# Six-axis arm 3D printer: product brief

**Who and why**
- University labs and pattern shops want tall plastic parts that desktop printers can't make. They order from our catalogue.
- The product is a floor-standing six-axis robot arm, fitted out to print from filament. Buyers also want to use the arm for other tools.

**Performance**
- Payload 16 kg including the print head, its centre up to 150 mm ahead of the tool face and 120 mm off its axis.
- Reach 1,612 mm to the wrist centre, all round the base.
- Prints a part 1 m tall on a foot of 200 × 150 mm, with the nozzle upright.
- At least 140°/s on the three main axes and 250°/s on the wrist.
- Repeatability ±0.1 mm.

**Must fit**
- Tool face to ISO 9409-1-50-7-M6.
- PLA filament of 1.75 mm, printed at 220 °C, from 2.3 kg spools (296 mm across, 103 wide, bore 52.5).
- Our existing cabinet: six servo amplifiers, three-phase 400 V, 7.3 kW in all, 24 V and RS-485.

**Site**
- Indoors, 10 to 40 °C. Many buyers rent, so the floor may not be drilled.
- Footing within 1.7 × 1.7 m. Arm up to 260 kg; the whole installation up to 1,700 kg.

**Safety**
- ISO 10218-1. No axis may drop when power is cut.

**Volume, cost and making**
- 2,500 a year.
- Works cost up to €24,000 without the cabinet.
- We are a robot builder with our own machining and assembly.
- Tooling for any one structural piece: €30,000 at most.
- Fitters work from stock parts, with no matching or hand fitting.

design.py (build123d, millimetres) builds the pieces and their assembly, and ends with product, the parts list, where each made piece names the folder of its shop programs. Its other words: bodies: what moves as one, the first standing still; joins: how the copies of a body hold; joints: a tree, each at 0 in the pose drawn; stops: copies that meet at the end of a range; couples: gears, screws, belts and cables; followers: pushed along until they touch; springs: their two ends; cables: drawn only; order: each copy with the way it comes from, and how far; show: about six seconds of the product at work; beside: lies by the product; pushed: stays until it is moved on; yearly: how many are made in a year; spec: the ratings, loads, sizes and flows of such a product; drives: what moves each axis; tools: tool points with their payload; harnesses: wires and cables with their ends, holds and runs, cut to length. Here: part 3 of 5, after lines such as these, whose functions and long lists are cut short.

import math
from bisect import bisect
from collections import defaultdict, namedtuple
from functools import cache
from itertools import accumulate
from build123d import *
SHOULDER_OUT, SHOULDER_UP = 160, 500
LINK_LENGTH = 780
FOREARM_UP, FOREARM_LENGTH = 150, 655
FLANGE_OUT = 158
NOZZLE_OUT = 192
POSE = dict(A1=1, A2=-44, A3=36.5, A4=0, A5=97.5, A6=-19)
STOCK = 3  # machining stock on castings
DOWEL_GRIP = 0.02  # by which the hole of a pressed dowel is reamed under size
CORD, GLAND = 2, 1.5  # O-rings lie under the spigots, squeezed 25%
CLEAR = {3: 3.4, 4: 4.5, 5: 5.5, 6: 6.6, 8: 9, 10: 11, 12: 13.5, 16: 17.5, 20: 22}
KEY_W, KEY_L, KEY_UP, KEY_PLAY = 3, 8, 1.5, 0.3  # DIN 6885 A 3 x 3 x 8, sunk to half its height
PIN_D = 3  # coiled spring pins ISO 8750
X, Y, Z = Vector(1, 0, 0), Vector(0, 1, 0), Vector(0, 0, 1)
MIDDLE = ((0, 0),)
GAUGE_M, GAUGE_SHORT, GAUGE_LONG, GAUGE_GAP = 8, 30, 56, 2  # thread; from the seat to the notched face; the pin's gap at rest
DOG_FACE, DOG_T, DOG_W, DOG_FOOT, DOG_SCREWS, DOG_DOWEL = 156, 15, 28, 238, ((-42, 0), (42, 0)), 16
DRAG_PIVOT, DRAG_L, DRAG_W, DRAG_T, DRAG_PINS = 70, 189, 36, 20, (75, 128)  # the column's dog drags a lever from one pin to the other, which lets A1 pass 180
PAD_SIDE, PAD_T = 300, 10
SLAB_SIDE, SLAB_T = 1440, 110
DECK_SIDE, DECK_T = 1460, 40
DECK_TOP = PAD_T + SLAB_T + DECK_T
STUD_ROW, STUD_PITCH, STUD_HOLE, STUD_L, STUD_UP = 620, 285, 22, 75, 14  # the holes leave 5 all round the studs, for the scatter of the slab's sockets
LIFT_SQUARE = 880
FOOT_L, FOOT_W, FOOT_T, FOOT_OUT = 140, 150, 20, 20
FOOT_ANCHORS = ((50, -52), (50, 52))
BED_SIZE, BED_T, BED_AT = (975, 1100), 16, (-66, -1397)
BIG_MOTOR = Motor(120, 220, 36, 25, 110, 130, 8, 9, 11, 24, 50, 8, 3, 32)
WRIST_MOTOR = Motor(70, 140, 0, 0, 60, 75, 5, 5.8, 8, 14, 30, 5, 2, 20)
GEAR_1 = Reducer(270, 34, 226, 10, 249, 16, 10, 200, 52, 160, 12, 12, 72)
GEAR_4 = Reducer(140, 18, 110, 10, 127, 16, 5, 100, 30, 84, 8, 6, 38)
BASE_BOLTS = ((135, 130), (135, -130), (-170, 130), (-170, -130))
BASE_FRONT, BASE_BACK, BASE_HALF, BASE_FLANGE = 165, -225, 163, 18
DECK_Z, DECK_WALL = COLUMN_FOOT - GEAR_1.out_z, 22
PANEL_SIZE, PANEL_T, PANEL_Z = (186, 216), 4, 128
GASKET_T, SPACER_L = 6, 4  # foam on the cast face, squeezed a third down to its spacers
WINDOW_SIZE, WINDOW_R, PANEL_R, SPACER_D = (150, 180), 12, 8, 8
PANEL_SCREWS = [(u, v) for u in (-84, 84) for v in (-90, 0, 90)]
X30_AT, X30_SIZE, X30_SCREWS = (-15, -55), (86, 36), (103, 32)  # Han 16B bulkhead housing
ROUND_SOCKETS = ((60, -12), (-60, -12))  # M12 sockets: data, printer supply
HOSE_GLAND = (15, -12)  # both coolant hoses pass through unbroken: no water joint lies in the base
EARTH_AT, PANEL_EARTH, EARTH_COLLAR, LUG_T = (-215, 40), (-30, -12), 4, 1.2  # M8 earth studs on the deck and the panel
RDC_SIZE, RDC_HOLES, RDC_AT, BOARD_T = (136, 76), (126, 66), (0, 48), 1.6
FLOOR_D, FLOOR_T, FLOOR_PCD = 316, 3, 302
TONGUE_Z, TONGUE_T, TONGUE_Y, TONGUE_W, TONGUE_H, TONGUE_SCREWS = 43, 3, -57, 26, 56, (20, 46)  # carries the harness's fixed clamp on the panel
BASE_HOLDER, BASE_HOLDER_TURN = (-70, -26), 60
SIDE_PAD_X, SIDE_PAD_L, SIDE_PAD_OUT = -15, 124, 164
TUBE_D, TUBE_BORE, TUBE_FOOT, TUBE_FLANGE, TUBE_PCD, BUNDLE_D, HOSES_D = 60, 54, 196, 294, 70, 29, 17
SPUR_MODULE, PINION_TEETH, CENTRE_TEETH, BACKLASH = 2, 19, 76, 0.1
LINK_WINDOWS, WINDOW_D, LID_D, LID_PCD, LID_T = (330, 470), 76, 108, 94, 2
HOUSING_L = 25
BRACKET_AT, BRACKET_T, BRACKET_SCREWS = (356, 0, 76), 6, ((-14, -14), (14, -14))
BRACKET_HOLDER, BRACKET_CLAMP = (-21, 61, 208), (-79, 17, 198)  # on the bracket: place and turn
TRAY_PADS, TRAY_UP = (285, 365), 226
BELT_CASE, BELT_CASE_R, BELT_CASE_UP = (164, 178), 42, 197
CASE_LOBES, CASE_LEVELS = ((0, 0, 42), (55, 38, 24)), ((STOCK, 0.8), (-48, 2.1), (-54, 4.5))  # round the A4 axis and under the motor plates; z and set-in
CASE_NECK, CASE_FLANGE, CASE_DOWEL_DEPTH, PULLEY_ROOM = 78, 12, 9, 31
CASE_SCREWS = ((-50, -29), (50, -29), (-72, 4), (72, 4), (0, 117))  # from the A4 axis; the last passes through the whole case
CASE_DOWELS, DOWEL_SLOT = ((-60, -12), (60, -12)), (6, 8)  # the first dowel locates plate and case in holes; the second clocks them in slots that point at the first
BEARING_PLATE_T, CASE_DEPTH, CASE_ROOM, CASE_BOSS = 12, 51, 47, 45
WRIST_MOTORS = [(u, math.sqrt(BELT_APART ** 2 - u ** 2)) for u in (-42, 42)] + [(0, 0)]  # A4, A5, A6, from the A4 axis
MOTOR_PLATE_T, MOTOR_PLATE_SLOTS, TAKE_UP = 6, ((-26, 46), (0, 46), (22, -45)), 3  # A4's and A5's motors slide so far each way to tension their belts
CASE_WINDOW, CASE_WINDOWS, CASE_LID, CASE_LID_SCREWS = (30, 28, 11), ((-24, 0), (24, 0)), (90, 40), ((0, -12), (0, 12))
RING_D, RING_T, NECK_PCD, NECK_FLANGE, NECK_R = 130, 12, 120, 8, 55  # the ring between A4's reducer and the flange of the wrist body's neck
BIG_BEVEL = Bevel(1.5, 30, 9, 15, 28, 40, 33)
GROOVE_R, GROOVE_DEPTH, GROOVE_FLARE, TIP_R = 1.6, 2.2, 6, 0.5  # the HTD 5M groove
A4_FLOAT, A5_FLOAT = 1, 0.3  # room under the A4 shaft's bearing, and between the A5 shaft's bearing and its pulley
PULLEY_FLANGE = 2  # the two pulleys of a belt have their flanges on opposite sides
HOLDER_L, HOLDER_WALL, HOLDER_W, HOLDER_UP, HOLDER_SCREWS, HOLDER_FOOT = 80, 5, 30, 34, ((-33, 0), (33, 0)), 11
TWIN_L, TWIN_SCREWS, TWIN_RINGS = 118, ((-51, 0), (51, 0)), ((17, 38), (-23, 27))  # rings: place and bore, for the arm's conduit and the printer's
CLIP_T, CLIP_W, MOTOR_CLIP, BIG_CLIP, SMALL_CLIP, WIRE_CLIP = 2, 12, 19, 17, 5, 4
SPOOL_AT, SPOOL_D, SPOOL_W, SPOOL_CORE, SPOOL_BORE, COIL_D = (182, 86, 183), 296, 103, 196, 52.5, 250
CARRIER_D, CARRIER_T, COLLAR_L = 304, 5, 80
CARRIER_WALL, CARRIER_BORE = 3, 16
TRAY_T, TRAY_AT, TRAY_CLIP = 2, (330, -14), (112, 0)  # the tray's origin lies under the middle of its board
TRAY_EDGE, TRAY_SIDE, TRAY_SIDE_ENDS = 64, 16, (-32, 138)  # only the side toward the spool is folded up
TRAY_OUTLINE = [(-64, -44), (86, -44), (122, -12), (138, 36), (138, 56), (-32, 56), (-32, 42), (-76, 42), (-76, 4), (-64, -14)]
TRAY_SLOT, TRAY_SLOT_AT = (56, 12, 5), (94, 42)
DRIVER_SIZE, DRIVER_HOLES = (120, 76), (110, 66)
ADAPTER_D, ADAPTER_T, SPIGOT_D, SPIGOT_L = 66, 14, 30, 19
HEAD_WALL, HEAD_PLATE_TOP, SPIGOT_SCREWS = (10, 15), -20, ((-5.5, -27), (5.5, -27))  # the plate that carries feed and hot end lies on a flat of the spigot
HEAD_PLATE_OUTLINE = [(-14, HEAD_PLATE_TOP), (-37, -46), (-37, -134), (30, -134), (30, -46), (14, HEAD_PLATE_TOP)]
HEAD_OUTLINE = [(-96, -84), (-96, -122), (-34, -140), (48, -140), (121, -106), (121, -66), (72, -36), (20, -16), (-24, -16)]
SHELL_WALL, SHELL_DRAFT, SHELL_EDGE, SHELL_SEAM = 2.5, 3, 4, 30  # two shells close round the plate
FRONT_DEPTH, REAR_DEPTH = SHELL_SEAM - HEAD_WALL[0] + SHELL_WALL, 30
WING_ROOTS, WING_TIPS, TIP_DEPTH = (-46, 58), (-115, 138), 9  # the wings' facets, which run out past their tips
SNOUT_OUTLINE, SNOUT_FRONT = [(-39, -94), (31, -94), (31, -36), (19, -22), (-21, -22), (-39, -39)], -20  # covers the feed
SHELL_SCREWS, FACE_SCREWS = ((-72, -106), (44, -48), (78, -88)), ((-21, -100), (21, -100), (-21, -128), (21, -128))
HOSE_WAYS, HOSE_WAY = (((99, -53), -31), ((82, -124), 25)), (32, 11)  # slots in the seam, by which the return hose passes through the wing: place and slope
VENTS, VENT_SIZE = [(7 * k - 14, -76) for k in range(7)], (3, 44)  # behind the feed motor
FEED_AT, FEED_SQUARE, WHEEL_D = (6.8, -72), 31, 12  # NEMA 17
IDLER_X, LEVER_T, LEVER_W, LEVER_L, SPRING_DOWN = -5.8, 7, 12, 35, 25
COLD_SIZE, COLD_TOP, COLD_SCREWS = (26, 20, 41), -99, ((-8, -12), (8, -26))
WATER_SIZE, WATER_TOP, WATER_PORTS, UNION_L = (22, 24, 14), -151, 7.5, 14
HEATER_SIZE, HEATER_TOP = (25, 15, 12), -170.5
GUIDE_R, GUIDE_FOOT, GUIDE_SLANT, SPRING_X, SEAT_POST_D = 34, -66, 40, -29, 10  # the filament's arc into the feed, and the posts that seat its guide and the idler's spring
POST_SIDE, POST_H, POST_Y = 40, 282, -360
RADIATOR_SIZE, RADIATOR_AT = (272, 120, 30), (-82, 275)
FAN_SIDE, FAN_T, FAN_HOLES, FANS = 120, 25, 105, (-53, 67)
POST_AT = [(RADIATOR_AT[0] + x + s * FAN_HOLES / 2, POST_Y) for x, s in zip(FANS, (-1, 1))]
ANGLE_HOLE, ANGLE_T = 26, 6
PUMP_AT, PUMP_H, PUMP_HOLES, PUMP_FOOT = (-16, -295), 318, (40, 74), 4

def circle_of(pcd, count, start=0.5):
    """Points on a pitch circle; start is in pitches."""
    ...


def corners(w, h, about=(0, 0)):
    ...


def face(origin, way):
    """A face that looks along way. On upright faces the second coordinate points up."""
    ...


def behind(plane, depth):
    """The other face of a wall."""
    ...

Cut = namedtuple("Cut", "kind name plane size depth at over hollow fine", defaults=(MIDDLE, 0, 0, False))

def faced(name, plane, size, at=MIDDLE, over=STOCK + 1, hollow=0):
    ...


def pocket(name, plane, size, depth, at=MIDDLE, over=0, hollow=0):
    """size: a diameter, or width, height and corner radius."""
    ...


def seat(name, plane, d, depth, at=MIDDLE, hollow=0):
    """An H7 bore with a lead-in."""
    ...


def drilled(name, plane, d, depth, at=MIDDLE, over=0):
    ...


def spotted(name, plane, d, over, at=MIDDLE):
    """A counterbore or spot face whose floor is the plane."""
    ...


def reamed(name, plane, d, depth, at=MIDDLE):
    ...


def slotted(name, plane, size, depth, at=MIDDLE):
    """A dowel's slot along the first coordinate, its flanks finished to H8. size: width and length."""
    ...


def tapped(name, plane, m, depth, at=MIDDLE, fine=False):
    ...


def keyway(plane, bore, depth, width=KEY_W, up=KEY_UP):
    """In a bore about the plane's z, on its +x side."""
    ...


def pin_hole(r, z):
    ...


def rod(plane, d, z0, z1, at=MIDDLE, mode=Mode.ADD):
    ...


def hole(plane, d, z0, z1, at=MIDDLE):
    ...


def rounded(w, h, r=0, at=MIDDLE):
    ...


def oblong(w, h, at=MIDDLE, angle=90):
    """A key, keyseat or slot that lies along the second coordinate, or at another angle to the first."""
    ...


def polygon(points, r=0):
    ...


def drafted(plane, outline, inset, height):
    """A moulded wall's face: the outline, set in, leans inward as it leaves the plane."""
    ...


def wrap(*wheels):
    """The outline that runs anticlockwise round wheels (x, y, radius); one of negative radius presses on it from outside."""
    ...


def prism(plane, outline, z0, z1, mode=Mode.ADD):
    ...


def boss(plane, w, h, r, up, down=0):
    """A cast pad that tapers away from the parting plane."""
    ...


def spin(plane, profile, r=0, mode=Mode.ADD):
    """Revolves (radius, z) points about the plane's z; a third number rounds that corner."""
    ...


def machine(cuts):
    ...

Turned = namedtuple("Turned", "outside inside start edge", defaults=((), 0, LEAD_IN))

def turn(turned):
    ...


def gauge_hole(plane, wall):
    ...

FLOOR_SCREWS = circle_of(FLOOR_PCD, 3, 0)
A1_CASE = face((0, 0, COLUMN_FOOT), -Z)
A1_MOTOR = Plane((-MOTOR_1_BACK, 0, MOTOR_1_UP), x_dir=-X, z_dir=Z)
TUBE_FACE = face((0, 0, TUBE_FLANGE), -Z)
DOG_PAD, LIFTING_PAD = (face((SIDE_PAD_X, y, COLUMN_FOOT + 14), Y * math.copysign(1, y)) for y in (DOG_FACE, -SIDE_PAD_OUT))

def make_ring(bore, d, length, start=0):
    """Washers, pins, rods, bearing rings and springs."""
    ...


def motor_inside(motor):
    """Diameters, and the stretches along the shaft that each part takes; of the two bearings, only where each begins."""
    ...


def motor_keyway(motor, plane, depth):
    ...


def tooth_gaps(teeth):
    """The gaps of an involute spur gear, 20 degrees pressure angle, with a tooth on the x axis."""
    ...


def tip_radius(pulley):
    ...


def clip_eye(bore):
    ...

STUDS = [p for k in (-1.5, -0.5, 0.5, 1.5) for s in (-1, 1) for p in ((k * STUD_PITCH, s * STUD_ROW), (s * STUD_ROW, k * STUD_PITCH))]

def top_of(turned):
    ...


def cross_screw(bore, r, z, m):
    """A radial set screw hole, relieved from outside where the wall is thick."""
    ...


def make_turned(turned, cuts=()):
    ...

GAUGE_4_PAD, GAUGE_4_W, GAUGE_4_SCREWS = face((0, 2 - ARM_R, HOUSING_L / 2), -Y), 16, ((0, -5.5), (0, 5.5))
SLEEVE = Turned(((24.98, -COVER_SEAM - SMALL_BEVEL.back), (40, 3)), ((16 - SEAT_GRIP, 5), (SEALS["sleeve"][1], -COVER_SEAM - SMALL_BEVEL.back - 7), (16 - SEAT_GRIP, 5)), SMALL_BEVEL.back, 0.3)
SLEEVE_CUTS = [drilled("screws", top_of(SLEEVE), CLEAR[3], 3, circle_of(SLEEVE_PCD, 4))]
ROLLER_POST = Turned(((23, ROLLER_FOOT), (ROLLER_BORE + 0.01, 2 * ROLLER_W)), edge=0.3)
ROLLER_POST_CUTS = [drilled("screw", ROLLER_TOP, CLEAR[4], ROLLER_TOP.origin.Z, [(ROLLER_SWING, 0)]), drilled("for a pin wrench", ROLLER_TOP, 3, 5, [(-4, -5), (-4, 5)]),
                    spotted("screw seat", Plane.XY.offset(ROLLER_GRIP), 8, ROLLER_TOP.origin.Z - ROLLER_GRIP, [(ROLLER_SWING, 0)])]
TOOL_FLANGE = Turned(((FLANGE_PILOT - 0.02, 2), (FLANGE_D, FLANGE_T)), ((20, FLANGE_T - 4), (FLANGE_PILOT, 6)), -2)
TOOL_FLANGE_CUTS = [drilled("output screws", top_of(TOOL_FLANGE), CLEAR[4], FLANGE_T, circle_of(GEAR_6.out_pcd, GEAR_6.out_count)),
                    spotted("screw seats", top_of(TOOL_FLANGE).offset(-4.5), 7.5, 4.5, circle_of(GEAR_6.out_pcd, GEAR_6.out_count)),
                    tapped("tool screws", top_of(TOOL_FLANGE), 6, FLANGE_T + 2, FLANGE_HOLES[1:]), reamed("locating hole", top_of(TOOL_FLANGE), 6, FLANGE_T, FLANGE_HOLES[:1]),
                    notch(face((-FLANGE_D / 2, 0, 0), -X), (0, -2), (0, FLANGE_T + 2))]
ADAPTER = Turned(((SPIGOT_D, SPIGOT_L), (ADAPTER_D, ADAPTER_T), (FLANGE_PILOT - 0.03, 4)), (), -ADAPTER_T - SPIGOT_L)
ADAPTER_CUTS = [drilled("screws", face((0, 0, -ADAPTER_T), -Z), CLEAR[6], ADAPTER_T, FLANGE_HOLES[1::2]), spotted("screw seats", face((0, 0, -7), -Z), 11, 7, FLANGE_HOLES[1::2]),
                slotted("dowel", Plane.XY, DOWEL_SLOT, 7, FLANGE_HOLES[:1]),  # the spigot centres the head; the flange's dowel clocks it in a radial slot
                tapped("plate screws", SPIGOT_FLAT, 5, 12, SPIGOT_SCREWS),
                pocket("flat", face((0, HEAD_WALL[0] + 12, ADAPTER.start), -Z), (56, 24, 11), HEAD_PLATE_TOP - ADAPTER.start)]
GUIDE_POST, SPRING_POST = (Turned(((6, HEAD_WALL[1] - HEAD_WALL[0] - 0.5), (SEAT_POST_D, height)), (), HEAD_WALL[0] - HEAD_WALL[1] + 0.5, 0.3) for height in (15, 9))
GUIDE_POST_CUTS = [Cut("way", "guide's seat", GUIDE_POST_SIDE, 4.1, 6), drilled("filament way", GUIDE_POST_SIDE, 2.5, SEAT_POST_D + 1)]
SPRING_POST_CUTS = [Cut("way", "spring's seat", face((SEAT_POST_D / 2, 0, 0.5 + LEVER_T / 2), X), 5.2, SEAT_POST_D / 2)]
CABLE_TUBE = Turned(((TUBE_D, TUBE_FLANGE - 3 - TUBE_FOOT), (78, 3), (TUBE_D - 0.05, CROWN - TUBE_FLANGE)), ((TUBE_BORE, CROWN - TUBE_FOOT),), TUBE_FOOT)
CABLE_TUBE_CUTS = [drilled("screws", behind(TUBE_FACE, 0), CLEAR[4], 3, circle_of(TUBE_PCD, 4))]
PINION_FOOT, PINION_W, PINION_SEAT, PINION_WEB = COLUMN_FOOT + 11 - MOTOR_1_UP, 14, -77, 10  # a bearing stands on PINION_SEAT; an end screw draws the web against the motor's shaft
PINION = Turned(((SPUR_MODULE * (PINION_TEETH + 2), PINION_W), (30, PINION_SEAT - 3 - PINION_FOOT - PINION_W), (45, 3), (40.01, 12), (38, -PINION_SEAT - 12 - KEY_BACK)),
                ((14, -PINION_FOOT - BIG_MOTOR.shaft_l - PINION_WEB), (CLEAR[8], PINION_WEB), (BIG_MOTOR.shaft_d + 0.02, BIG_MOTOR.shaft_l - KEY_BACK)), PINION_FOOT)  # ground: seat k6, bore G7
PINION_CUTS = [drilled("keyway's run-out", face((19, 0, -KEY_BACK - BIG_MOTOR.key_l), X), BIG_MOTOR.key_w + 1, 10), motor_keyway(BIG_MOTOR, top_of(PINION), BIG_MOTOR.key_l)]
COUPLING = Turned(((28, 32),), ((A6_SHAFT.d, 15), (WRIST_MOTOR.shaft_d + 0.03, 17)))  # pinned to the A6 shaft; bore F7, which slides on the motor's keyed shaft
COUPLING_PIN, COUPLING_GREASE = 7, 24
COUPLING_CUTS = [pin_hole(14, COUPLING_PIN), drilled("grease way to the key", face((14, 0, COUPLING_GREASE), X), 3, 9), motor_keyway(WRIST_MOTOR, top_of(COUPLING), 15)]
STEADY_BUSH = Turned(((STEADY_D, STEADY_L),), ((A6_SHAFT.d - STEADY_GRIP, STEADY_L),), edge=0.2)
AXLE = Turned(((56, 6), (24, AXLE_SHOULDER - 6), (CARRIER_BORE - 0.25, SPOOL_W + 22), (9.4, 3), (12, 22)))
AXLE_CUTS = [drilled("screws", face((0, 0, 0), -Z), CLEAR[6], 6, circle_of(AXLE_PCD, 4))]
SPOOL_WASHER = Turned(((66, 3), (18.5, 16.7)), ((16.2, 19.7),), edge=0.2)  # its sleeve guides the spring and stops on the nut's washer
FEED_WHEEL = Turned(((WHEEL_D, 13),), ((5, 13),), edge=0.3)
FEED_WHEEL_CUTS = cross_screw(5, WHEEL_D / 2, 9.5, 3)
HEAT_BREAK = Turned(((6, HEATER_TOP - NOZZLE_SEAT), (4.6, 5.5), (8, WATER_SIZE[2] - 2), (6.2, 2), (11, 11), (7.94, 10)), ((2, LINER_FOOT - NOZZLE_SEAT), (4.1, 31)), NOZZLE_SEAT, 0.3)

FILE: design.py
def make_bearing_sleeve():
    return make_turned(SLEEVE, SLEEVE_CUTS)


def make_roller_post():
    return make_turned(ROLLER_POST, ROLLER_POST_CUTS)


def make_tool_flange():
    return make_turned(TOOL_FLANGE, TOOL_FLANGE_CUTS)


def make_head_adapter():
    return make_turned(ADAPTER, ADAPTER_CUTS)


def make_cable_tube():
    return make_turned(CABLE_TUBE, CABLE_TUBE_CUTS)


def make_a1_pinion():
    with BuildPart() as pinion:
        turn(PINION)
        prism(Plane.XY, tooth_gaps(PINION_TEETH), PINION_FOOT, PINION_FOOT + PINION_W, Mode.SUBTRACT)
        add(make_ring(CLEAR[8], 12, PINION_WEB, -BIG_MOTOR.shaft_l - PINION_WEB))  # the web, whose hole is left as drilled
        machine(PINION_CUTS)
    return pinion.part


def make_coupling():
    return make_turned(COUPLING, COUPLING_CUTS)


def make_steady_bush():
    return make_turned(STEADY_BUSH)


def make_spool_axle():
    return make_turned(AXLE, AXLE_CUTS)


def make_spool_washer():
    return make_turned(SPOOL_WASHER)


def make_feed_wheel():
    return make_turned(FEED_WHEEL, FEED_WHEEL_CUTS)


def make_heat_break():
    return make_turned(HEAT_BREAK)


def make_guide_post():
    return make_turned(GUIDE_POST, GUIDE_POST_CUTS)


def make_spring_post():
    return make_turned(SPRING_POST, SPRING_POST_CUTS)


def pulley_blank(pulley):
    d = 2 * tip_radius(pulley)
    steps = ((pulley.hub_d, pulley.hub_l), (round(d) + 5, PULLEY_FLANGE), (d, pulley.width), (pulley.hub_d, pulley.nose))
    return Turned(tuple(step for step in steps if step[1]), pulley.bores, edge=0.3)


def groove_centre(pulley):
    return tip_radius(pulley) - GROOVE_DEPTH + GROOVE_R


@cache
def pulley_outline(pulley):
    """Each groove has a round bottom, flanks that flare outward and rounded tips."""
    r, centre = tip_radius(pulley), Vector(groove_centre(pulley), 0)
    along, across = X.rotate(Axis.Z, GROOVE_FLARE), Y.rotate(Axis.Z, GROOVE_FLARE)
    aside = centre.dot(across) + GROOVE_R + TIP_R
    tip = across * aside + along * math.sqrt((r - TIP_R) ** 2 - aside ** 2)
    side = [centre + across * GROOVE_R, tip - across * TIP_R, tip + (tip.normalized() - across).normalized() * TIP_R, tip.normalized() * r]
    groove = [*(Vector(p.X, -p.Y) for p in side[::-1]), centre - X * GROOVE_R, *side, (X * r).rotate(Axis.Z, 180 / pulley.teeth)]
    points = [p.rotate(Axis.Z, 360 * k / pulley.teeth) for k in range(pulley.teeth) for p in groove] + groove[:1]
    edges = [Edge.make_three_point_arc(*run) if len(run) == 3 else Edge.make_line(*run)
             for k in range(0, len(points) - 1, len(groove)) for run in (points[k + a:k + b + 1] for a, b in ((0, 2), (2, 3), (3, 5), (5, 6), (6, 8), (8, 10)))]
    return Sketch([Face(Wire(edges))])


def pulley_face(pulley):
    return top_of(pulley_blank(pulley)).offset(-pulley.nose)


def pulley_fixing(pulley):
    """A keyway, and a set screw that bears on the key."""
    (bore, length), mouth = pulley.bores[0], behind(Plane.XY, 0)
    return [*cross_screw(bore, pulley.hub_d / 2 if pulley.screw_z < pulley.hub_l else tip_radius(pulley), pulley.screw_z, 4),
            motor_keyway(WRIST_MOTOR, mouth, length) if bore == WRIST_MOTOR.shaft_d else keyway(mouth, bore, length - 1.5 * (len(pulley.bores) > 1))]


def make_pulley(pulley):
    with BuildPart() as piece:
        turn(pulley_blank(pulley))
        prism(pulley_face(pulley), pierced(2 * tip_radius(pulley) + 2, (pulley.bores[0][0] + 6, MIDDLE)), -pulley.width, 0, Mode.SUBTRACT)
        prism(pulley_face(pulley), pierced(pulley_outline(pulley), (pulley.bores[0][0] + 4, MIDDLE)), -pulley.width, 0)
        machine(pulley_fixing(pulley))
    return piece.part


def shaft_cuts(shaft):
    side = face((shaft.d / 2, 0, 0), X)
    return [Cut("keyseat", "keyseat", side, (KEY_W, KEY_L), KEY_W - KEY_UP, [(0, z)]) for z in shaft.keys] + [pin_hole(shaft.d / 2, z) for z in shaft.pins]


def make_shaft(shaft):
    with BuildPart() as piece:
        rod(Plane.XY, shaft.d, 0, shaft.length)
        if shaft.bore:
            hole(Plane.XY, shaft.bore, 0, shaft.length)
        machine(shaft_cuts(shaft))
    return piece.part


# ======== Milled pieces

Block = namedtuple("Block", "w h r t at", defaults=((0, 0),))  # the top face is z = 0


def make_block(block, cuts):
    with BuildPart() as piece:
        prism(Plane.XY, rounded(block.w, block.h, block.r, [block.at]), -block.t, 0)
        machine(cuts)
    return piece.part


TOP = Plane.XY
CASE_MIDDLE = (0, BELT_CASE_UP - FOREARM_UP)
BEARING_PLATE = Block(*BELT_CASE, BELT_CASE_R, BEARING_PLATE_T, CASE_MIDDLE)
BEARING_PLATE_CUTS = [seat("A4 shaft bearing", TOP, 37, 7 + A4_FLOAT), pocket("shaft way", behind(TOP, BEARING_PLATE_T), 33, 5.5),
                      drilled("screws", TOP, CLEAR[6], BEARING_PLATE_T, CASE_SCREWS), reamed("dowel", TOP, 6, BEARING_PLATE_T, CASE_DOWELS[:1]),
                      slotted("second dowel", TOP, DOWEL_SLOT, BEARING_PLATE_T + 0.3, CASE_DOWELS[1:])]
CASE_BACK, CASE_END = (Plane((0, 0, -z), x_dir=-X, z_dir=-Z) for z in (CASE_DEPTH, CASE_DEPTH + CASE_BOSS))
COUPLING_BACK = 50  # from the belt case's joint face
CASE_TOP = Plane((0, CASE_MIDDLE[1] + BELT_CASE[1] / 2 + 1, -23), x_dir=X, z_dir=Y)
CASE_CLIP = Plane((24, CASE_MIDDLE[1] - BELT_CASE[1] / 2 - 1, -24), x_dir=X, z_dir=-Y)
GREASE_HOLE = face((3.5 - CASE_NECK / 2, 0, -COUPLING_BACK - COUPLING_GREASE), -X)
MOTOR_PLATE_SCREWS = [[(x + math.copysign(1, x) * u, y + v) for u, v in MOTOR_PLATE_SLOTS] for x, y in WRIST_MOTORS[:2]]
CASE_CUTS = [faced("joint face", TOP, (BELT_CASE[0] + 16, BELT_CASE[1] + 26, 11), [CASE_MIDDLE]),
             reamed("dowel", TOP, 6, CASE_DOWEL_DEPTH, CASE_DOWELS[1:]), slotted("second dowel", TOP, DOWEL_SLOT, CASE_DOWEL_DEPTH, CASE_DOWELS[:1]),  # the case faces the plate, so its sides are swapped
             drilled("flange screws", TOP, CLEAR[6], CASE_FLANGE, CASE_SCREWS[:4]), drilled("long screw", TOP, CLEAR[6], CASE_DEPTH - 10, CASE_SCREWS[4:]),
             faced("upper motor face", CASE_BACK, (180, 100, 11), [(0, 90)]), faced("shoulders", CASE_BACK, (44, 100, 11), [(-62, 10), (62, 10)]),
             faced("A6 motor face", CASE_END, 104, hollow=54), seat("A6 motor spigot", CASE_END, WRIST_MOTOR.spigot, 5, hollow=54),
             tapped("A6 motor screws", CASE_END, 5, 10, circle_of(WRIST_MOTOR.pcd, 4)),
             spotted("flange screws' seats", behind(TOP, CASE_FLANGE), 12, 2, [(u, -v) for u, v in CASE_SCREWS[:4]]),
             spotted("long screw's seat", CASE_BACK.offset(-10), 12, 10, CASE_SCREWS[4:]),
             spotted("room for the motor screws' tips", CASE_BACK.offset(-3), 12, 3, [(x + u, y + v) for x, y in WRIST_MOTORS[:2] for u, v in circle_of(WRIST_MOTOR.pcd, 4)]),
             faced("lid face", CASE_TOP, (CASE_LID[0] + 26, 72, 11)), pocket("windows over the belts", CASE_TOP, CASE_WINDOW, 34, CASE_WINDOWS),
             tapped("lid screws", CASE_TOP, 4, 8, CASE_LID_SCREWS),
             faced("clip seat", CASE_CLIP, (44, 64, 11)), tapped("clip screw", CASE_CLIP, 4, 9),
             spotted("plug seat", GREASE_HOLE, 14, 3), drilled("grease hole for the coupling", GREASE_HOLE, 8, 11)]
CASE_JIG = [tapped("motor plate screws", CASE_BACK, 5, 11, sum(MOTOR_PLATE_SCREWS, []))]
GAUGE_4_BACK = HOUSING_L / 2 + GEAR_4.out_z + RING_T / 2  # from the cartridge to the holder's foot
GAUGE_4_HOLDER = Block(GAUGE_4_W, 68, 2, RING_D / 2 + GAUGE_SHORT + GAUGE_4_PAD.origin.Y, (0, -26))
GAUGE_4_HOLES = [(u, v - GAUGE_4_BACK) for u, v in GAUGE_4_SCREWS]
GAUGE_4_CUTS = [*gauge_hole(TOP, GAUGE_4_HOLDER.t), drilled("screws", TOP, CLEAR[4], GAUGE_4_HOLDER.t, GAUGE_4_HOLES),
                faced("relief over the reducer", behind(TOP, GAUGE_4_HOLDER.t - 3), (44, 62, 11), [(0, 7)], over=3)]
LEVER = Block(LEVER_W, LEVER_L, 4, LEVER_T, (LEVER_W / 2 - 5, 5 - LEVER_L / 2))
IDLER_AT = (IDLER_X - FEED_AT[0] + FEED_SQUARE / 2, -FEED_SQUARE / 2)
LEVER_CUTS = [reamed("pivot", TOP, 5, LEVER_T), tapped("idler screw", TOP, 3, LEVER_T, [IDLER_AT])]
LEVER_JIG = [spotted("spring seat", face((-3, -SPRING_DOWN, -LEVER_T / 2), -X), 5.2, 2)]
PIVOT_BUSH = Turned(((4.94, LEVER_T + 0.7), (6.4, 3.3)), ((3.2, LEVER_T + 4),), edge=0.15)
COLD_BLOCK = Block(COLD_SIZE[0], COLD_SIZE[1], 2, COLD_SIZE[2])
COLD_CUTS = [tapped("tube fitting", TOP, 6, 7), drilled("filament way", TOP, 4.1, 31), spotted("heat break", behind(TOP, COLD_SIZE[2] - 11), 8, 11)]
COLD_CLAMP = face((0, -COLD_SIZE[1] / 2, 5 - COLD_SIZE[2]), -Y)  # the hot end turns to any side before it is clamped
COLD_JIG = [tapped("screws", face((0, COLD_SIZE[1] / 2, 0), Y), 3, 8, [(-x, z) for x, z in COLD_SCREWS]), Cut("cross tap", "clamp screw", COLD_CLAMP, 4, 8)]
WATER_BLOCK = Block(WATER_SIZE[0], WATER_SIZE[1], 1, WATER_SIZE[2], (-1, 0))
WATER_SIDE = face((WATER_BLOCK.at[0] + WATER_SIZE[0] / 2, 0, -WATER_SIZE[2] / 2), X)
WATER_BACK = face((-WATER_PORTS, WATER_SIZE[1] / 2, -WATER_SIZE[2] / 2), Y)
WATER_AT = ((-WATER_PORTS, 0), (WATER_PORTS, 0))
WATER_CUTS = [tapped("heat break", TOP, 8, WATER_SIZE[2])]
WATER_JIG = [Cut("way", "water ways", WATER_SIDE, 4.2, 19, WATER_AT), Cut("way", "cross way", WATER_BACK, 4, 19),
             tapped("hose fittings", WATER_SIDE, 5, 6, WATER_AT), tapped("plug", WATER_BACK, 5, 8.5)]
HEATER_BLOCK = Block(HEATER_SIZE[0], HEATER_SIZE[1], 1, HEATER_SIZE[2], (-4.5, 0))
CARTRIDGES = {name: (face((x, -HEATER_SIZE[1] / 2, -HEATER_SIZE[2] / 2), -Y), d) for name, x, d in (("Heater cartridge", -7.2, 6), ("Thermistor", 5.4, 3), ("Thermal fuse", -13.4, 4))}
HEATER_CUTS = [tapped("heat break and nozzle", TOP, 6, HEATER_SIZE[2])]
HEATER_JIG = [*[reamed(name.lower(), plane, d, HEATER_SIZE[1]) for name, (plane, d) in CARTRIDGES.items()],
              *[Cut("cross tap", "clamp screws", behind(TOP, HEATER_SIZE[2]), 3, 8 - 2 * d / 3, [(plane.origin.X, 0)]) for plane, d in CARTRIDGES.values()]]


def make_bearing_plate():
    return make_block(BEARING_PLATE, BEARING_PLATE_CUTS)


@cache
def case_skin():
    lobes = [*CASE_LOBES, (BELT_CASE[0] / 2 - BELT_CASE_R, CASE_MIDDLE[1] + BELT_CASE[1] / 2 - BELT_CASE_R, BELT_CASE_R)]
    lobes += [(-x, y, r) for x, y, r in lobes[:0:-1]]
    joint = behind(TOP, -STOCK)
    with BuildPart() as skin:
        boss(joint.shift_origin((*CASE_MIDDLE, STOCK)), *BELT_CASE, BELT_CASE_R, CASE_FLANGE + STOCK + 2)
        loft([TOP.offset(z) * wrap(*[(x, y, r - inset) for x, y, r in lobes]) for z, inset in CASE_LEVELS], ruled=True)
        boss(behind(TOP, CASE_FLANGE), CASE_NECK, CASE_NECK, 20, CASE_DEPTH + CASE_BOSS + STOCK - CASE_FLANGE)
        boss(joint.shift_origin((0, CASE_TOP.origin.Y - 5, STOCK)), CASE_LID[0] + 8, 16, 3, CASE_LID[1] + 8)
        boss(joint.shift_origin((CASE_CLIP.origin.X - 8, CASE_CLIP.origin.Y + 8, STOCK)), 34, 22, 3, 36)
    return skin.part


@cache
def case_rooms():
    with BuildPart() as rooms:
        prism(TOP, wrap(*[(u, v, PULLEY_ROOM) for u, v in WRIST_MOTORS[::-1]]), -CASE_ROOM, 20)
        rod(TOP, 2 * PULLEY_ROOM - 2, -CASE_DEPTH - STOCK, 0, WRIST_MOTORS[:2])
        rod(TOP, WRIST_MOTOR.spigot - 2 * STOCK, -CASE_DEPTH - CASE_BOSS - 20, 0)
    return rooms.part


def make_belt_case():
    with BuildPart() as case:
        add(case_skin())
        add(case_rooms(), mode=Mode.SUBTRACT)
        machine(CASE_CUTS + CASE_JIG)
    return case.part


def make_a4_gauge_holder():
    return make_block(GAUGE_4_HOLDER, GAUGE_4_CUTS)


def make_idler_lever():
    return make_block(LEVER, LEVER_CUTS + LEVER_JIG)


def make_pivot_bush():
    return make_turned(PIVOT_BUSH)


def make_cold_block():
    return make_block(COLD_BLOCK, COLD_CUTS + COLD_JIG)


def make_water_block():
    return make_block(WATER_BLOCK, WATER_CUTS + WATER_JIG)


def make_heater_block():
    return make_block(HEATER_BLOCK, HEATER_CUTS + HEATER_JIG)


# ======== Sheet, plate, boards and profiles

def pierced(outline, *holes):
    """An outline less holes, each given as (diameter or shape, points)."""
    with BuildSketch(mode=Mode.PRIVATE) as flat:
        add(outline) if isinstance(outline, Sketch) else Circle(outline / 2)
        for d, at in holes:
            with Locations(*at):
                if isinstance(d, Sketch):
                    add(d, mode=Mode.SUBTRACT)
                else:
                    RectangleRounded(*d, mode=Mode.SUBTRACT) if isinstance(d, tuple) else Circle(d / 2, mode=Mode.SUBTRACT)
    return flat.sketch


def make_flat(outline, t, cuts=()):
    with BuildPart() as piece:
        prism(Plane.XY, outline, 0, t)
        machine(cuts)
    return piece.part


DECK_FLAT = rounded(DECK_SIDE, DECK_SIDE, 12)
DECK_JIG = [drilled("stud holes", TOP.offset(DECK_T), STUD_HOLE, DECK_T, STUDS), Cut("tap", "lifting eyes", TOP.offset(DECK_T), 20, DECK_T, corners(LIFT_SQUARE, LIFT_SQUARE), hollow=44)]
FEET = [Pos(y, -x, DECK_TOP) * Rot(0, 0, math.degrees(math.atan2(-math.copysign(1, x), math.copysign(1, y)))) for x, y in BASE_BOLTS]
ANCHORS = [foot * Pos(*at) for foot in FEET for at in FOOT_ANCHORS]
DECK_JIG += [drilled("room for the base bolts", TOP.offset(DECK_T), 22, 7, [(f.position.X, f.position.Y) for f in FEET])]
DECK_CLIPS = [(x, y) for x in (-280, -320) for y in (-190, 170)]  # two for the hoses, two for the cooler's lead
ANGLE_SCREWS = [(x, y + s * (POST_SIDE / 2 + ANGLE_HOLE)) for x, y in POST_AT for s in (1, -1)]
DECK_TAPS = [tapped("anchors", TOP.offset(DECK_T), 16, 26, [(a.position.X, a.position.Y) for a in ANCHORS]), tapped("clip screws", TOP.offset(DECK_T), 4, 9, DECK_CLIPS),
             tapped("earth stud", TOP.offset(DECK_T), 8, 15, [EARTH_AT]), tapped("cooler", TOP.offset(DECK_T), 6, 12, ANGLE_SCREWS),
             tapped("pump", TOP.offset(DECK_T), 4, 9, corners(*PUMP_HOLES, PUMP_AT))]
DECK_JIG += DECK_TAPS
FOOT_FLAT = rounded(FOOT_L, FOOT_W, 12, [(FOOT_OUT, 0)])
FOOT_JIG = [drilled("anchors", TOP.offset(FOOT_T), CLEAR[16], FOOT_T, FOOT_ANCHORS), tapped("base bolt", TOP.offset(FOOT_T), 20, FOOT_T)]
PANEL_FLAT = pierced(rounded(*PANEL_SIZE, PANEL_R), (CLEAR[5], PANEL_SCREWS), ((*X30_SIZE, 3), [X30_AT]), (16.4, ROUND_SOCKETS), (25.4, [HOSE_GLAND]), (8.4, [PANEL_EARTH]))
GASKET_FLAT = pierced(rounded(*PANEL_SIZE, PANEL_R), (SPACER_D, PANEL_SCREWS), ((*WINDOW_SIZE, WINDOW_R), MIDDLE))
TONGUE_ON_PANEL = [(-TONGUE_Y, TONGUE_Z + z - PANEL_Z) for z in TONGUE_SCREWS]
PANEL_JIG = [tapped("connector screws", TOP.offset(PANEL_T), 4, PANEL_T, corners(*X30_SCREWS, X30_AT)), tapped("standoffs", TOP.offset(PANEL_T), 3, PANEL_T, corners(*RDC_HOLES, RDC_AT)),
             tapped("tongue screws", TOP.offset(PANEL_T), 5, PANEL_T, TONGUE_ON_PANEL)]
ON_TONGUE = Pos(*BASE_HOLDER, TONGUE_T) * Rot(0, 0, BASE_HOLDER_TURN)
BASE_HOLDER_SCREWS = [tuple((ON_TONGUE * Pos(*at)).position)[:2] for at in HOLDER_SCREWS]
TONGUE_ROOT = BASE_BACK - SPACER_L + 2 * TONGUE_T  # where its bend begins
TONGUE_OUTLINE = [(TONGUE_ROOT, TONGUE_Y - TONGUE_W / 2), (-78, TONGUE_Y - TONGUE_W / 2), (-36, 2), (-63, 18), (-150, TONGUE_Y + TONGUE_W / 2), (TONGUE_ROOT, TONGUE_Y + TONGUE_W / 2)]
TONGUE_JIG = [tapped("holder screws", TOP.offset(TONGUE_T), 6, TONGUE_T, BASE_HOLDER_SCREWS)]
FLOOR_FLAT = pierced(FLOOR_D, (CLEAR[5], FLOOR_SCREWS), (4, circle_of(240, 3)))  # with drain holes
DOG_FLAT = polygon([(SIDE_PAD_X + u, v) for u, v in ((-DOG_W / 2, -14), (-DOG_W / 2, DOG_FOOT - DOG_PAD.origin.Z), (DOG_W / 2, DOG_FOOT - DOG_PAD.origin.Z), (DOG_W / 2, -14))]
                   + [(SIDE_PAD_L / 2, -14), (SIDE_PAD_L / 2, 16), (-SIDE_PAD_L / 2, 16), (-SIDE_PAD_L / 2, -14)], 2)
DOG_JIG = [drilled("screws", TOP.offset(DOG_T), CLEAR[10], DOG_T, DOG_SCREWS), reamed("dowel", TOP.offset(DOG_T), DOG_DOWEL, DOG_T)]
DRAG_SIDE = [(DRAG_W / 2, -DRAG_W / 2), (DRAG_W / 2, 150), (10, DRAG_L)]
DRAG_FLAT = polygon(DRAG_SIDE + [(-x, y) for x, y in DRAG_SIDE[::-1]], 3)
DRAG_JIG = [drilled("pivot", TOP.offset(DRAG_T), 16.5, DRAG_T)]
MOTOR_PLATE_FLAT = pierced(polygon([(-38, -35), (12, -35), (12, -57), (31, -57), (37, -20), (37, 36), (12, 57), (-38, 57)], 6),
                           (WRIST_MOTOR.spigot + 0.4, MIDDLE), (oblong(CLEAR[5], CLEAR[5] + 2 * TAKE_UP), MOTOR_PLATE_SLOTS))
MOTOR_PLATE_JIG = [tapped("motor screws", TOP.offset(MOTOR_PLATE_T), 5, MOTOR_PLATE_T, circle_of(WRIST_MOTOR.pcd, 4))]
CASE_LID_FLAT = pierced(rounded(*CASE_LID, 4), (CLEAR[4], CASE_LID_SCREWS))
LID_FLAT = pierced(LID_D, (CLEAR[5], circle_of(LID_PCD, 4)))
BRACKET_OUTLINE = [(24, -24), (24, 18), (-35, 124), (-65, 108), (-55, 68), (-108, 53), (-82, -29), (-24, -24)]
BRACKET_FLAT = pierced(polygon(BRACKET_OUTLINE, 5), (CLEAR[6], BRACKET_SCREWS))
ON_BRACKET = [Pos(u, v, BRACKET_T) * Rot(0, 0, turn + 90) for u, v, turn in (BRACKET_HOLDER, BRACKET_CLAMP)]

BRACKET_JIG = [tapped("holder screws", TOP.offset(BRACKET_T), 6, BRACKET_T,
                      [tuple((spot * Pos(*at)).position)[:2] for spot, pair in zip(ON_BRACKET, (TWIN_SCREWS, HOLDER_SCREWS)) for at in pair])]
HEAD_FACE = face((0, HEAD_WALL[0], 0), -Y)
FEED_FACE = face((FEED_AT[0], HEAD_WALL[0], FEED_AT[1]), -Y)
FEED_SCREWS = [corners(FEED_SQUARE, FEED_SQUARE, FEED_AT)[k] for k in (0, 3)]
PIVOT_AT = corners(FEED_SQUARE, FEED_SQUARE, FEED_AT)[1]
GUIDE_AT = (GUIDE_R * (math.cos(math.radians(GUIDE_SLANT)) - 1), GUIDE_FOOT + GUIDE_R * math.sin(math.radians(GUIDE_SLANT)))
SPRING_AT = (SPRING_X, PIVOT_AT[1] - SPRING_DOWN)
BLOCK_SCREWS = [(x, COLD_TOP + z) for x, z in COLD_SCREWS]
HEAD_PLATE_T = HEAD_WALL[1] - HEAD_WALL[0]
HEAD_PLATE_FLAT = pierced(polygon(HEAD_PLATE_OUTLINE, 3), (22.4, [FEED_AT]), (CLEAR[5], SPIGOT_SCREWS))
HEAD_PLATE_JIG = [drilled("motor and block screws", TOP.offset(HEAD_PLATE_T), CLEAR[3], HEAD_PLATE_T, [*FEED_SCREWS, PIVOT_AT, *BLOCK_SCREWS]),
                  reamed("posts", TOP.offset(HEAD_PLATE_T), 6 - DOWEL_GRIP, HEAD_PLATE_T, [GUIDE_AT, SPRING_AT]), tapped("shell screws", TOP.offset(HEAD_PLATE_T), 3, HEAD_PLATE_T, FACE_SCREWS)]
TRAY_HOLES = [(x - TRAY_AT[0], -TRAY_AT[1]) for x in TRAY_PADS]
TRAY_BEND = TRAY_EDGE - 2 * TRAY_T  # where the side's bend begins


def tray_flat(edge):
    """The tray's floor, with the tab for its side reaching out to edge."""
    back, front = TRAY_SIDE_ENDS
    return pierced(polygon(TRAY_OUTLINE, 4) + rounded(front - back, edge - 50, 0, [((front + back) / 2, (edge + 50) / 2)]),
                   (CLEAR[6], TRAY_HOLES), (CLEAR[4], [TRAY_CLIP]), (CLEAR[3], corners(*DRIVER_HOLES)), (TRAY_SLOT, [TRAY_SLOT_AT]))


def make_deck_plate():
    return make_flat(DECK_FLAT, DECK_T, DECK_JIG)


def make_foot_plate():
    return make_flat(FOOT_FLAT, FOOT_T, FOOT_JIG)


def make_connector_panel():
    return make_flat(PANEL_FLAT, PANEL_T, PANEL_JIG)


def make_panel_gasket():
    return make_flat(GASKET_FLAT, GASKET_T)


def make_floor_plate():
    return make_flat(FLOOR_FLAT, FLOOR_T)


def make_harness_tongue():
    bend = face((TONGUE_ROOT, TONGUE_Y, 2 * TONGUE_T), -Y)
    with BuildPart() as tongue:
        prism(bend, pierced(4 * TONGUE_T, (2 * TONGUE_T, MIDDLE)), -TONGUE_W / 2, TONGUE_W / 2)
        prism(bend, rounded(20, 20, 0, [(-10, -10)]), -TONGUE_W, TONGUE_W, Mode.INTERSECT)
        prism(Plane.XY, polygon(TONGUE_OUTLINE), 0, TONGUE_T)
        prism(Plane.XY, rounded(TONGUE_T, TONGUE_W, 0, [(TONGUE_ROOT - 1.5 * TONGUE_T, TONGUE_Y)]), 2 * TONGUE_T, TONGUE_H)
        hole(Plane.YZ.offset(TONGUE_ROOT), CLEAR[5], -2 * TONGUE_T, 0, [(TONGUE_Y, z) for z in TONGUE_SCREWS])
        machine(TONGUE_JIG)
    return tongue.part


def make_stop_dog():
    return make_flat(DOG_FLAT, DOG_T, DOG_JIG)


def make_drag_lever():
    return make_flat(DRAG_FLAT, DRAG_T, DRAG_JIG)


def make_motor_plate():
    return make_flat(MOTOR_PLATE_FLAT, MOTOR_PLATE_T, MOTOR_PLATE_JIG)


def make_belt_case_lid():
    return make_flat(CASE_LID_FLAT, LID_T)


def make_link_lid():
    return make_flat(LID_FLAT, LID_T)


def make_conduit_bracket():
    return make_flat(BRACKET_FLAT, BRACKET_T, BRACKET_JIG)


def make_head_plate():
    return make_flat(HEAD_PLATE_FLAT, HEAD_PLATE_T, HEAD_PLATE_JIG)


def make_tray():
    bend = Plane((0, TRAY_BEND, 2 * TRAY_T), x_dir=Y, z_dir=X)
    with BuildPart() as tray:
        prism(bend, pierced(4 * TRAY_T, (2 * TRAY_T, MIDDLE)), *TRAY_SIDE_ENDS)
        prism(bend, rounded(20, 20, 0, [(10, -10)]), *TRAY_SIDE_ENDS, Mode.INTERSECT)
        prism(bend, rounded(TRAY_T, TRAY_SIDE - 2 * TRAY_T, 0, [(1.5 * TRAY_T, TRAY_SIDE / 2 - TRAY_T)]), *TRAY_SIDE_ENDS)
        prism(Plane.XY, tray_flat(TRAY_BEND), 0, TRAY_T)
    return tray.part


def make_bed():
    return make_flat(rounded(*BED_SIZE, 3), BED_T)


def make_resolver_board():
    return make_flat(pierced(rounded(*RDC_SIZE), (3.2, corners(*RDC_HOLES))), BOARD_T)


def make_extruder_board():
    return make_flat(pierced(rounded(*DRIVER_SIZE), (3.2, corners(*DRIVER_HOLES))), BOARD_T)


POST_FACE = [(20, -18.5), (20, -4.1), (15.7, -4.1), (15.7, -10), (13, -10), (7.5, -4.5)]  # 40 x 40 profile, slot 8
POST_OUTLINE = [(x * c - y * s, x * s + y * c) for c, s in ((1, 0), (0, 1), (-1, 0), (0, -1)) for x, y in POST_FACE + [(x, -y) for x, y in POST_FACE[::-1]]]
POST_SCREWS = [(0, RADIATOR_AT[1] - DECK_TOP + s * FAN_HOLES / 2) for s in (-1, 1)]
POST_JIG = [drilled("radiator screws", face((0, 7.5, 0), Y), CLEAR[4], 15, POST_SCREWS)]


def make_post():
    return make_flat(pierced(polygon(POST_OUTLINE), (6.8, MIDDLE)), POST_H, POST_JIG)


# ======== Moulded pieces. Each has a skin, which the mould's cavity forms, and is cored out from the other side.

CARRIER_TOP = CARRIER_T + SPOOL_W - 1
CARRIER_CUTS = [drilled("axle bore", TOP.offset(CARRIER_TOP), CARRIER_BORE, CARRIER_TOP)]


@cache
def carrier_skin():
    """Its collar carries the spool by the bore, and reaches past the spool's middle."""
    r, collar, tip = CARRIER_D / 2, SPOOL_BORE / 2 - 0.25, CARRIER_T + COLLAR_L
    with BuildPart() as skin:
        spin(Plane.XY, [(0, 0), (r, 0), (r - 0.2, CARRIER_T), (collar, CARRIER_T), (collar - 0.9, tip), (collar - 2.9, tip), (collar - 3.8, CARRIER_T),
                        (11.4, CARRIER_T, 1), (10.3, CARRIER_TOP), (0, CARRIER_TOP)])
    return skin.part


@cache
def carrier_moulding():
    """As it leaves the mould: the bore is cored under size, and closed by the gate."""
    r, under = CARRIER_D / 2 - CARRIER_WALL, CARRIER_T - CARRIER_WALL
    with BuildPart() as carrier:
        add(carrier_skin())
        spin(Plane.XY, [(12, 0), (r, 0), (r - 0.2, under), (12.2, under)], mode=Mode.SUBTRACT)
        spin(Plane.XY, [(0, 0), (7.7, 0), (6.5, CARRIER_TOP - CARRIER_WALL), (0, CARRIER_TOP - CARRIER_WALL)], mode=Mode.SUBTRACT)
    return carrier.part


def make_spool_carrier():
    with BuildPart() as carrier:
        add(carrier_moulding())
        machine(CARRIER_CUTS)
    return carrier.part


SEAM = face((0, SHELL_SEAM, 0), -Y)
GUIDE_WAY = Plane(Pos(-29, 0, -29.5) * Rot(0, -45, 0))  # where the filament's guide enters
SNOUT_DEPTH = SHELL_SEAM - SNOUT_FRONT
HEAD_CLIPS = [Plane((x, SNOUT_FRONT, z), x_dir=X.rotate(Axis.Y, -turn), z_dir=-Y) for x, z, turn in ((2, -53, 62), (-24, -50, 180))]


def shell_body(depth, inset=0):
    """A drafted half of the housing with its two facets; a negative depth lies behind the seam."""
    side = math.copysign(1, depth)
    (left, right), (start, end) = WING_ROOTS, WING_TIPS
    plan = [(start, -20), (end, -20), (end, TIP_DEPTH - inset), (right, abs(depth) - inset), (left, abs(depth) - inset), (start, TIP_DEPTH - inset)]
    with BuildPart(mode=Mode.PRIVATE) as body:
        drafted(SEAM, polygon(HEAD_OUTLINE, 9), inset, depth + side)
        prism(Plane.XY, polygon([(x, SHELL_SEAM - side * d) for x, d in plan], 12), -NOZZLE_OUT, 0, Mode.INTERSECT)
        facets = [f for f in body.faces() if -side * f.normal_at().Y > 0.9]
        fillet([edge for f in facets for edge in f.edges() if sum(edge in g.edges() for g in facets) == 1], SHELL_EDGE - inset)
    return body.part


def snout(inset=0):
    foot = FRONT_DEPTH - SHELL_WALL - 1
    with BuildPart(mode=Mode.PRIVATE) as body:
        drafted(SEAM.offset(foot), polygon(SNOUT_OUTLINE, 7), inset, SNOUT_DEPTH - inset - foot)
        fillet(body.faces().sort_by(Axis.Y)[0].edges(), SHELL_EDGE - inset)
    return body.part


@cache
def housing_skin():
    with BuildPart() as skin:
        add(shell_body(FRONT_DEPTH))
        add(snout())
        for plane in HEAD_CLIPS:
            spin(plane, [(0, -9), (2.46, -9), (2.56, 0), (0, 0)], mode=Mode.SUBTRACT)  # heat-set insert M4
    return skin.part


def hose_ways():
    for (x, z), slope in HOSE_WAYS:
        prism(Plane((x, SHELL_SEAM, z), x_dir=Y, z_dir=Z.rotate(Axis.Y, -slope)), oblong(*HOSE_WAY[::-1]), -5, 5, Mode.SUBTRACT)


def slot_from_seam(plane, half, reach, z0, z1):
    """A round-ended slot in a wall of the front shell; it widens along the plane's y, which points to the seam."""
    prism(plane, wrap((0, 0, half), (0, reach, half + reach / 30)), z0, z1, Mode.SUBTRACT)


def make_head_housing():
    with BuildPart(mode=Mode.PRIVATE) as room:
        add(shell_body(FRONT_DEPTH, SHELL_WALL))
        add(snout(SHELL_WALL))
        for at in SHELL_SCREWS:
            spin(Plane(SEAM.location * Pos(*at)), [(2.56, 0), (4.3, 0), (4.6, FRONT_DEPTH), (2.3, FRONT_DEPTH)], mode=Mode.SUBTRACT)
        for plane in HEAD_CLIPS:
            spin(plane, [(0, -11), (4.4, -11), (4.7, 0), (0, 0)], mode=Mode.SUBTRACT)
    with BuildPart() as housing:
        add(housing_skin())
        add(room.part, mode=Mode.SUBTRACT)
        slot_from_seam(Plane.XY, SPIGOT_D / 2 + 0.4, SHELL_SEAM, -29, 0)
        slot_from_seam(Plane.XY, 6, SHELL_SEAM, COLD_TOP, COLD_TOP + 14)  # the cold block's fitting
        slot_from_seam(GUIDE_WAY, 3.5, HEAD_WALL[0] + 1, -5, 1)
        loft([SEAM.offset(z) * rounded(COLD_SIZE[0] + play, 2 * COLD_SIZE[2] + play, 1, [(0, COLD_TOP - COLD_SIZE[2])]) for z, play in ((0, 2), (FRONT_DEPTH + 1, 0.8))], mode=Mode.SUBTRACT)
        hole(HEAD_FACE, CLEAR[3], 0, SHELL_WALL, FACE_SCREWS)
        hose_ways()
    return housing.part


@cache
def head_cover_skin():
    with BuildPart() as skin:
        add(shell_body(-REAR_DEPTH))
        for at in SHELL_SCREWS:
            spin(Plane(SEAM.location * Pos(*at)), [(0, -SHELL_WALL), (4.2, -SHELL_WALL), (4.8, -REAR_DEPTH), (0, -REAR_DEPTH)], mode=Mode.SUBTRACT)
    return skin.part


def make_head_cover():
    with BuildPart(mode=Mode.PRIVATE) as room:
        add(shell_body(-REAR_DEPTH, SHELL_WALL))
        for at in SHELL_SCREWS:
            spin(Plane(SEAM.location * Pos(*at)), [(0, 0), (6.1, 0), (6.8, -REAR_DEPTH), (0, -REAR_DEPTH)], mode=Mode.SUBTRACT)
    with BuildPart() as cover:
        add(head_cover_skin())
        add(room.part, mode=Mode.SUBTRACT)
        hole(SEAM, CLEAR[4], -SHELL_WALL, 0, SHELL_SCREWS)
        prism(SEAM, oblong(*VENT_SIZE, VENTS), -REAR_DEPTH, SHELL_WALL - REAR_DEPTH, Mode.SUBTRACT)
        hose_ways()
    return cover.part


# ======== Where each copy sits, on which body, and in which order it is fitted

BASE = Pos(0, 0, DECK_TOP + FOOT_T) * Rot(0, 0, -90)
COLUMN = BASE * Rot(0, 0, POSE["A1"])
LINK = COLUMN * Pos(SHOULDER_OUT, 0, SHOULDER_UP) * Rot(0, POSE["A2"], 0)
ARM = LINK * Pos(LINK_LENGTH, 0, 0) * Rot(0, POSE["A3"], 0)
WRIST = ARM * Pos(FOREARM_LENGTH, 0, FOREARM_UP) * Rot(POSE["A4"], 0, 0)
FORK = WRIST * Rot(0, POSE["A5"], 0)
HEAD = FORK * Rot(POSE["A6"], 0, 0) * Plane((FLANGE_OUT, 0, 0), x_dir=Y, z_dir=-X).location
GROUND, FLIP = Location(), Rot(180, 0, 0)

PLACES, BODIES, ORDER = defaultdict(list), defaultdict(list), [[]]


def point(frame, x=0, y=0, z=0):
    return [round(v, 3) for v in (frame * Pos(x, y, z)).position]


def way(frame, direction=Z):
    return [round(v, 6) for v in (frame * Pos(direction)).position - frame.position]


def on(frame, plane, at=MIDDLE, z=0):
    return [frame * plane.location * Pos(u, v, z) for u, v in at]


def place(name, body, places):
    places = places if isinstance(places, list) else [places]
    names = [f"{name}-{len(PLACES[name]) + k + 1}" for k in range(len(places))]
    PLACES[name] += places
    BODIES[body] += names
    return names


def step(names, frame, direction=Z, travel=80):
    ORDER[-1].append({"put": names, "from": way(frame, direction), "travel": travel})
    return names


def fit(name, body, places, direction=Z, travel=80):
    """Places copies and fits them in one step, along their own z unless told otherwise."""
    return step(place(name, body, places), places[0] if isinstance(places, list) else places, direction, travel)


def screws(m, length, body, places, sunk=5):
    return fit(f"Screw M{m}x{length}", body, places, travel=length + sunk)


def fit_from_aside(name, body, places, travel, side):
    ORDER[-1].append({"put": place(name, body, places), "path": [way(places[0], Z * travel), side]})


def screws_from_aside(m, length, body, places, side, sunk=5):
    fit_from_aside(f"Screw M{m}x{length}", body, places, length + sunk, side)


def set_screw(m, length, body, frame, z, tip):
    """Goes in with threadlocker, onto the key or the shaft's flat."""
    return fit(f"Set screw M{m}x{length}", body, frame * face((tip + length, 0, z), X).location, travel=25)


def begin_group():
    ORDER.append([])


def end_group(name, frame, direction=Z, travel=150):
    steps = ORDER.pop()
    ORDER[-1].append({"group": name, "steps": steps})
    step([f"@{name}"], frame, direction, travel)


JOINS = []


def bearing(number, frame, shaft, housing, direction=Z, travel=30):
    """shaft and housing: (body, copy)."""
    rings = [place(f"Bearing {number} {ring} ring", body, frame)[0] for ring, (body, _) in (("inner", shaft), ("outer", housing))]
    JOINS.extend([ring, copy, "press"] for ring, (_, copy) in zip(rings, (shaft, housing)) if copy)
    step(rings, frame, direction, travel)


def motor(kind, sizes, frame, body, rotor):
    names = [name for part in ("case", "stator", "brake") for name in place(f"{kind} motor {part}", body, frame)]
    inside = motor_inside(sizes)
    names += place(f"{kind} motor resolver", body, frame * Pos(0, 0, inside.resolver[0]))
    names += place(f"{kind} motor bearing", body, [frame * Pos(0, 0, z) for z in inside.bearings])
    step(names + place(f"{kind} motor rotor", rotor, frame), frame)


def o_ring(spigot, depth, frame, body):
    fit(f"O-ring {spigot - 2 * CORD}x{CORD}", body, frame * Pos(0, 0, -depth - GLAND / 2))


def stop_pin(frame, body, casting):
    pin = fit("Stop pin", body, frame)[0]
    JOINS.extend([[pin, casting, "press"], [*fit("Buffer", body, frame), pin, "press"]])


def motor_screws(sizes, frame, body):
    screws(sizes.m, 25 if sizes.m == 8 else 16, body, on(frame, TOP, circle_of(sizes.pcd, 4), sizes.flange))


def reducer(axis, frame, case, output, drive, drive_frame=None, output_frame=None):
    return (place(f"{axis} reducer case", case, frame) + place(f"{axis} reducer output", output, output_frame or frame)
            + place(f"{axis} reducer input", drive, drive_frame or frame))


def case_screws(gear, length, frame, body):
    screws(gear.m, length, body, on(frame, TOP, circle_of(gear.pcd, gear.count), gear.flange))


def output_screws(gear, length, frame, body, grip, washer=0):
    seats = on(frame, TOP, circle_of(gear.out_pcd, gear.out_count), gear.out_z + grip)
    if washer:
        fit(f"Washer M{gear.out_m}", body, seats)
    screws(gear.out_m, length, body, [spot * Pos(0, 0, washer) for spot in seats])


def holder(frame, body, length=20):
    """Fits a twin holder; gives the middles of its two rings."""
    fit("Conduit holder", body, frame)
    screws(6, length, body, on(frame, TOP, TWIN_SCREWS, HOLDER_FOOT))
    return [frame * Pos(x, 0, HOLDER_UP) for x, _ in TWIN_RINGS]


def single_holder(name, frame, body):
    copy = fit(name, body, frame)[0]
    screws(6, 16, body, on(frame, TOP, HOLDER_SCREWS, HOLDER_FOOT))
    return copy, frame * Pos(0, 0, HOLDER_UP)


def clip(bore, body, frame):
    """Fits a cable clip; gives its copy and the middle of its eye."""
    copy = fit(f"Cable clip {bore}", body, frame, travel=20)[0]
    screws(4, 8, body, frame * Pos(0, 0, CLIP_T), 15)
    return copy, frame * Pos(clip_eye(bore))


def key(body, frame, shaft, z):
    fit("Key", body, frame * face((shaft.d / 2, 0, z), X).location, travel=12)


def spring_pin(length, body, frame, z, hub):
    JOINS.append([*fit(f"Spring pin {PIN_D}x{length}", body, frame * face((-length / 2, 0, z), X).location, travel=length + 6), hub, "press"])


def seal(name, body, frame, housing, direction=Z, travel=30):
    JOINS.append([*fit(name, body, frame, direction, travel), housing, "press"])


def earth_stud(body, frame):
    return fit("Bonding stud", body, frame, travel=15)[0], frame


def mitre(gear, body, frame):
    """Its hub lies against a bearing or shoulder, which sets the mesh and takes the thrust."""
    hub = fit("Large mitre gear" if gear is BIG_BEVEL else "Small mitre gear", body, frame, -Z, 30)[0]
    if gear is BIG_BEVEL:
        set_screw(4, 4, body, frame, gear.fixing, gear.bore / 2 + KEY_UP)
    else:
        spring_pin(gear.hub, body, frame, gear.fixing, hub)


def pulley(name, sizes, body, frame, shaft=None, direction=Z):
    """Without a shaft it sits on a motor, whose key comes fitted."""
    if shaft:
        key(body, frame, shaft, sizes.screw_z)
    fit(name, body, frame, direction)
    set_screw(4, 6, body, frame, sizes.screw_z, sizes.bores[0][0] / 2 + (KEY_UP if shaft else WRIST_MOTOR.key_up))


def aim(frame, origin, z, x):
    return frame * Plane(origin, x_dir=x, z_dir=z).location


# Foundation. The slab comes with its sockets cast in, and the deck plate's wide holes take up their scatter
fit("Slab pad", "base", on(GROUND, TOP, corners(SLAB_SIDE - PAD_SIDE, SLAB_SIDE - PAD_SIDE)))
SLAB_SOCKETS = place("Slab socket", "base", on(GROUND, TOP, STUDS, PAD_T + SLAB_T))
step(place("Slab", "base", Pos(0, 0, PAD_T)) + SLAB_SOCKETS, GROUND)
JOINS += [[socket, "Slab-1", "glue"] for socket in SLAB_SOCKETS]  # held by the concrete
fit("Deck plate", "base", Pos(0, 0, PAD_T + SLAB_T))
fit("Deck stud", "base", on(GROUND, TOP, STUDS, DECK_TOP + STUD_UP), travel=STUD_L)
fit("Wide washer M12", "base", on(GROUND, TOP, STUDS, DECK_TOP))
fit("Dome nut M12", "base", on(GROUND, TOP, STUDS, DECK_TOP + 3))
fit("Anchor stud", "base", [a * Pos(0, 0, 50) for a in ANCHORS])
fit("Foot plate", "base", FEET)
fit("Washer M16", "base", [a * Pos(0, 0, FOOT_T) for a in ANCHORS])
fit("Nut M16", "base", [a * Pos(0, 0, FOOT_T + 3) for a in ANCHORS])
JOINS += [["Slab-1", f"Slab pad-{k}", "rests"] for k in range(1, 5)]

# A1: column, reducer and base are screwed together from below, then set on the foot plates. The gear room is filled with grease
# through its plugs. Flange sealant closes the faces of reducer case and cable tube; it is not drawn
R1, M1 = COLUMN * A1_CASE.location, COLUMN * A1_MOTOR.location
begin_group()
fit("Column", "column", COLUMN)
fit("Cable tube", "column", COLUMN, -Z, 130)
screws(4, 8, "column", on(COLUMN, TUBE_FACE, circle_of(TUBE_PCD, 4), 3), 50)
step(reducer("A1", R1, "column", "base", "A1 centre gear", output_frame=BASE * A1_CASE.location), R1, Z, 200)
case_screws(GEAR_1, 55, R1, "column")
seal("Shaft seal", "base", BASE * A1_CASE.offset(GEAR_1.out_z).location, "A1 reducer output-1")
JOINS.append([*fit("Cable bush", "column", COLUMN * Pos(0, 0, TUBE_FOOT), -Z, 30), "Cable tube-1", "press"])
fit("Base", "base", BASE, -Z)
output_screws(GEAR_1, 40, BASE * A1_CASE.location, "base", DECK_WALL)
FLOOR = BASE * Pos(0, 0, 1)
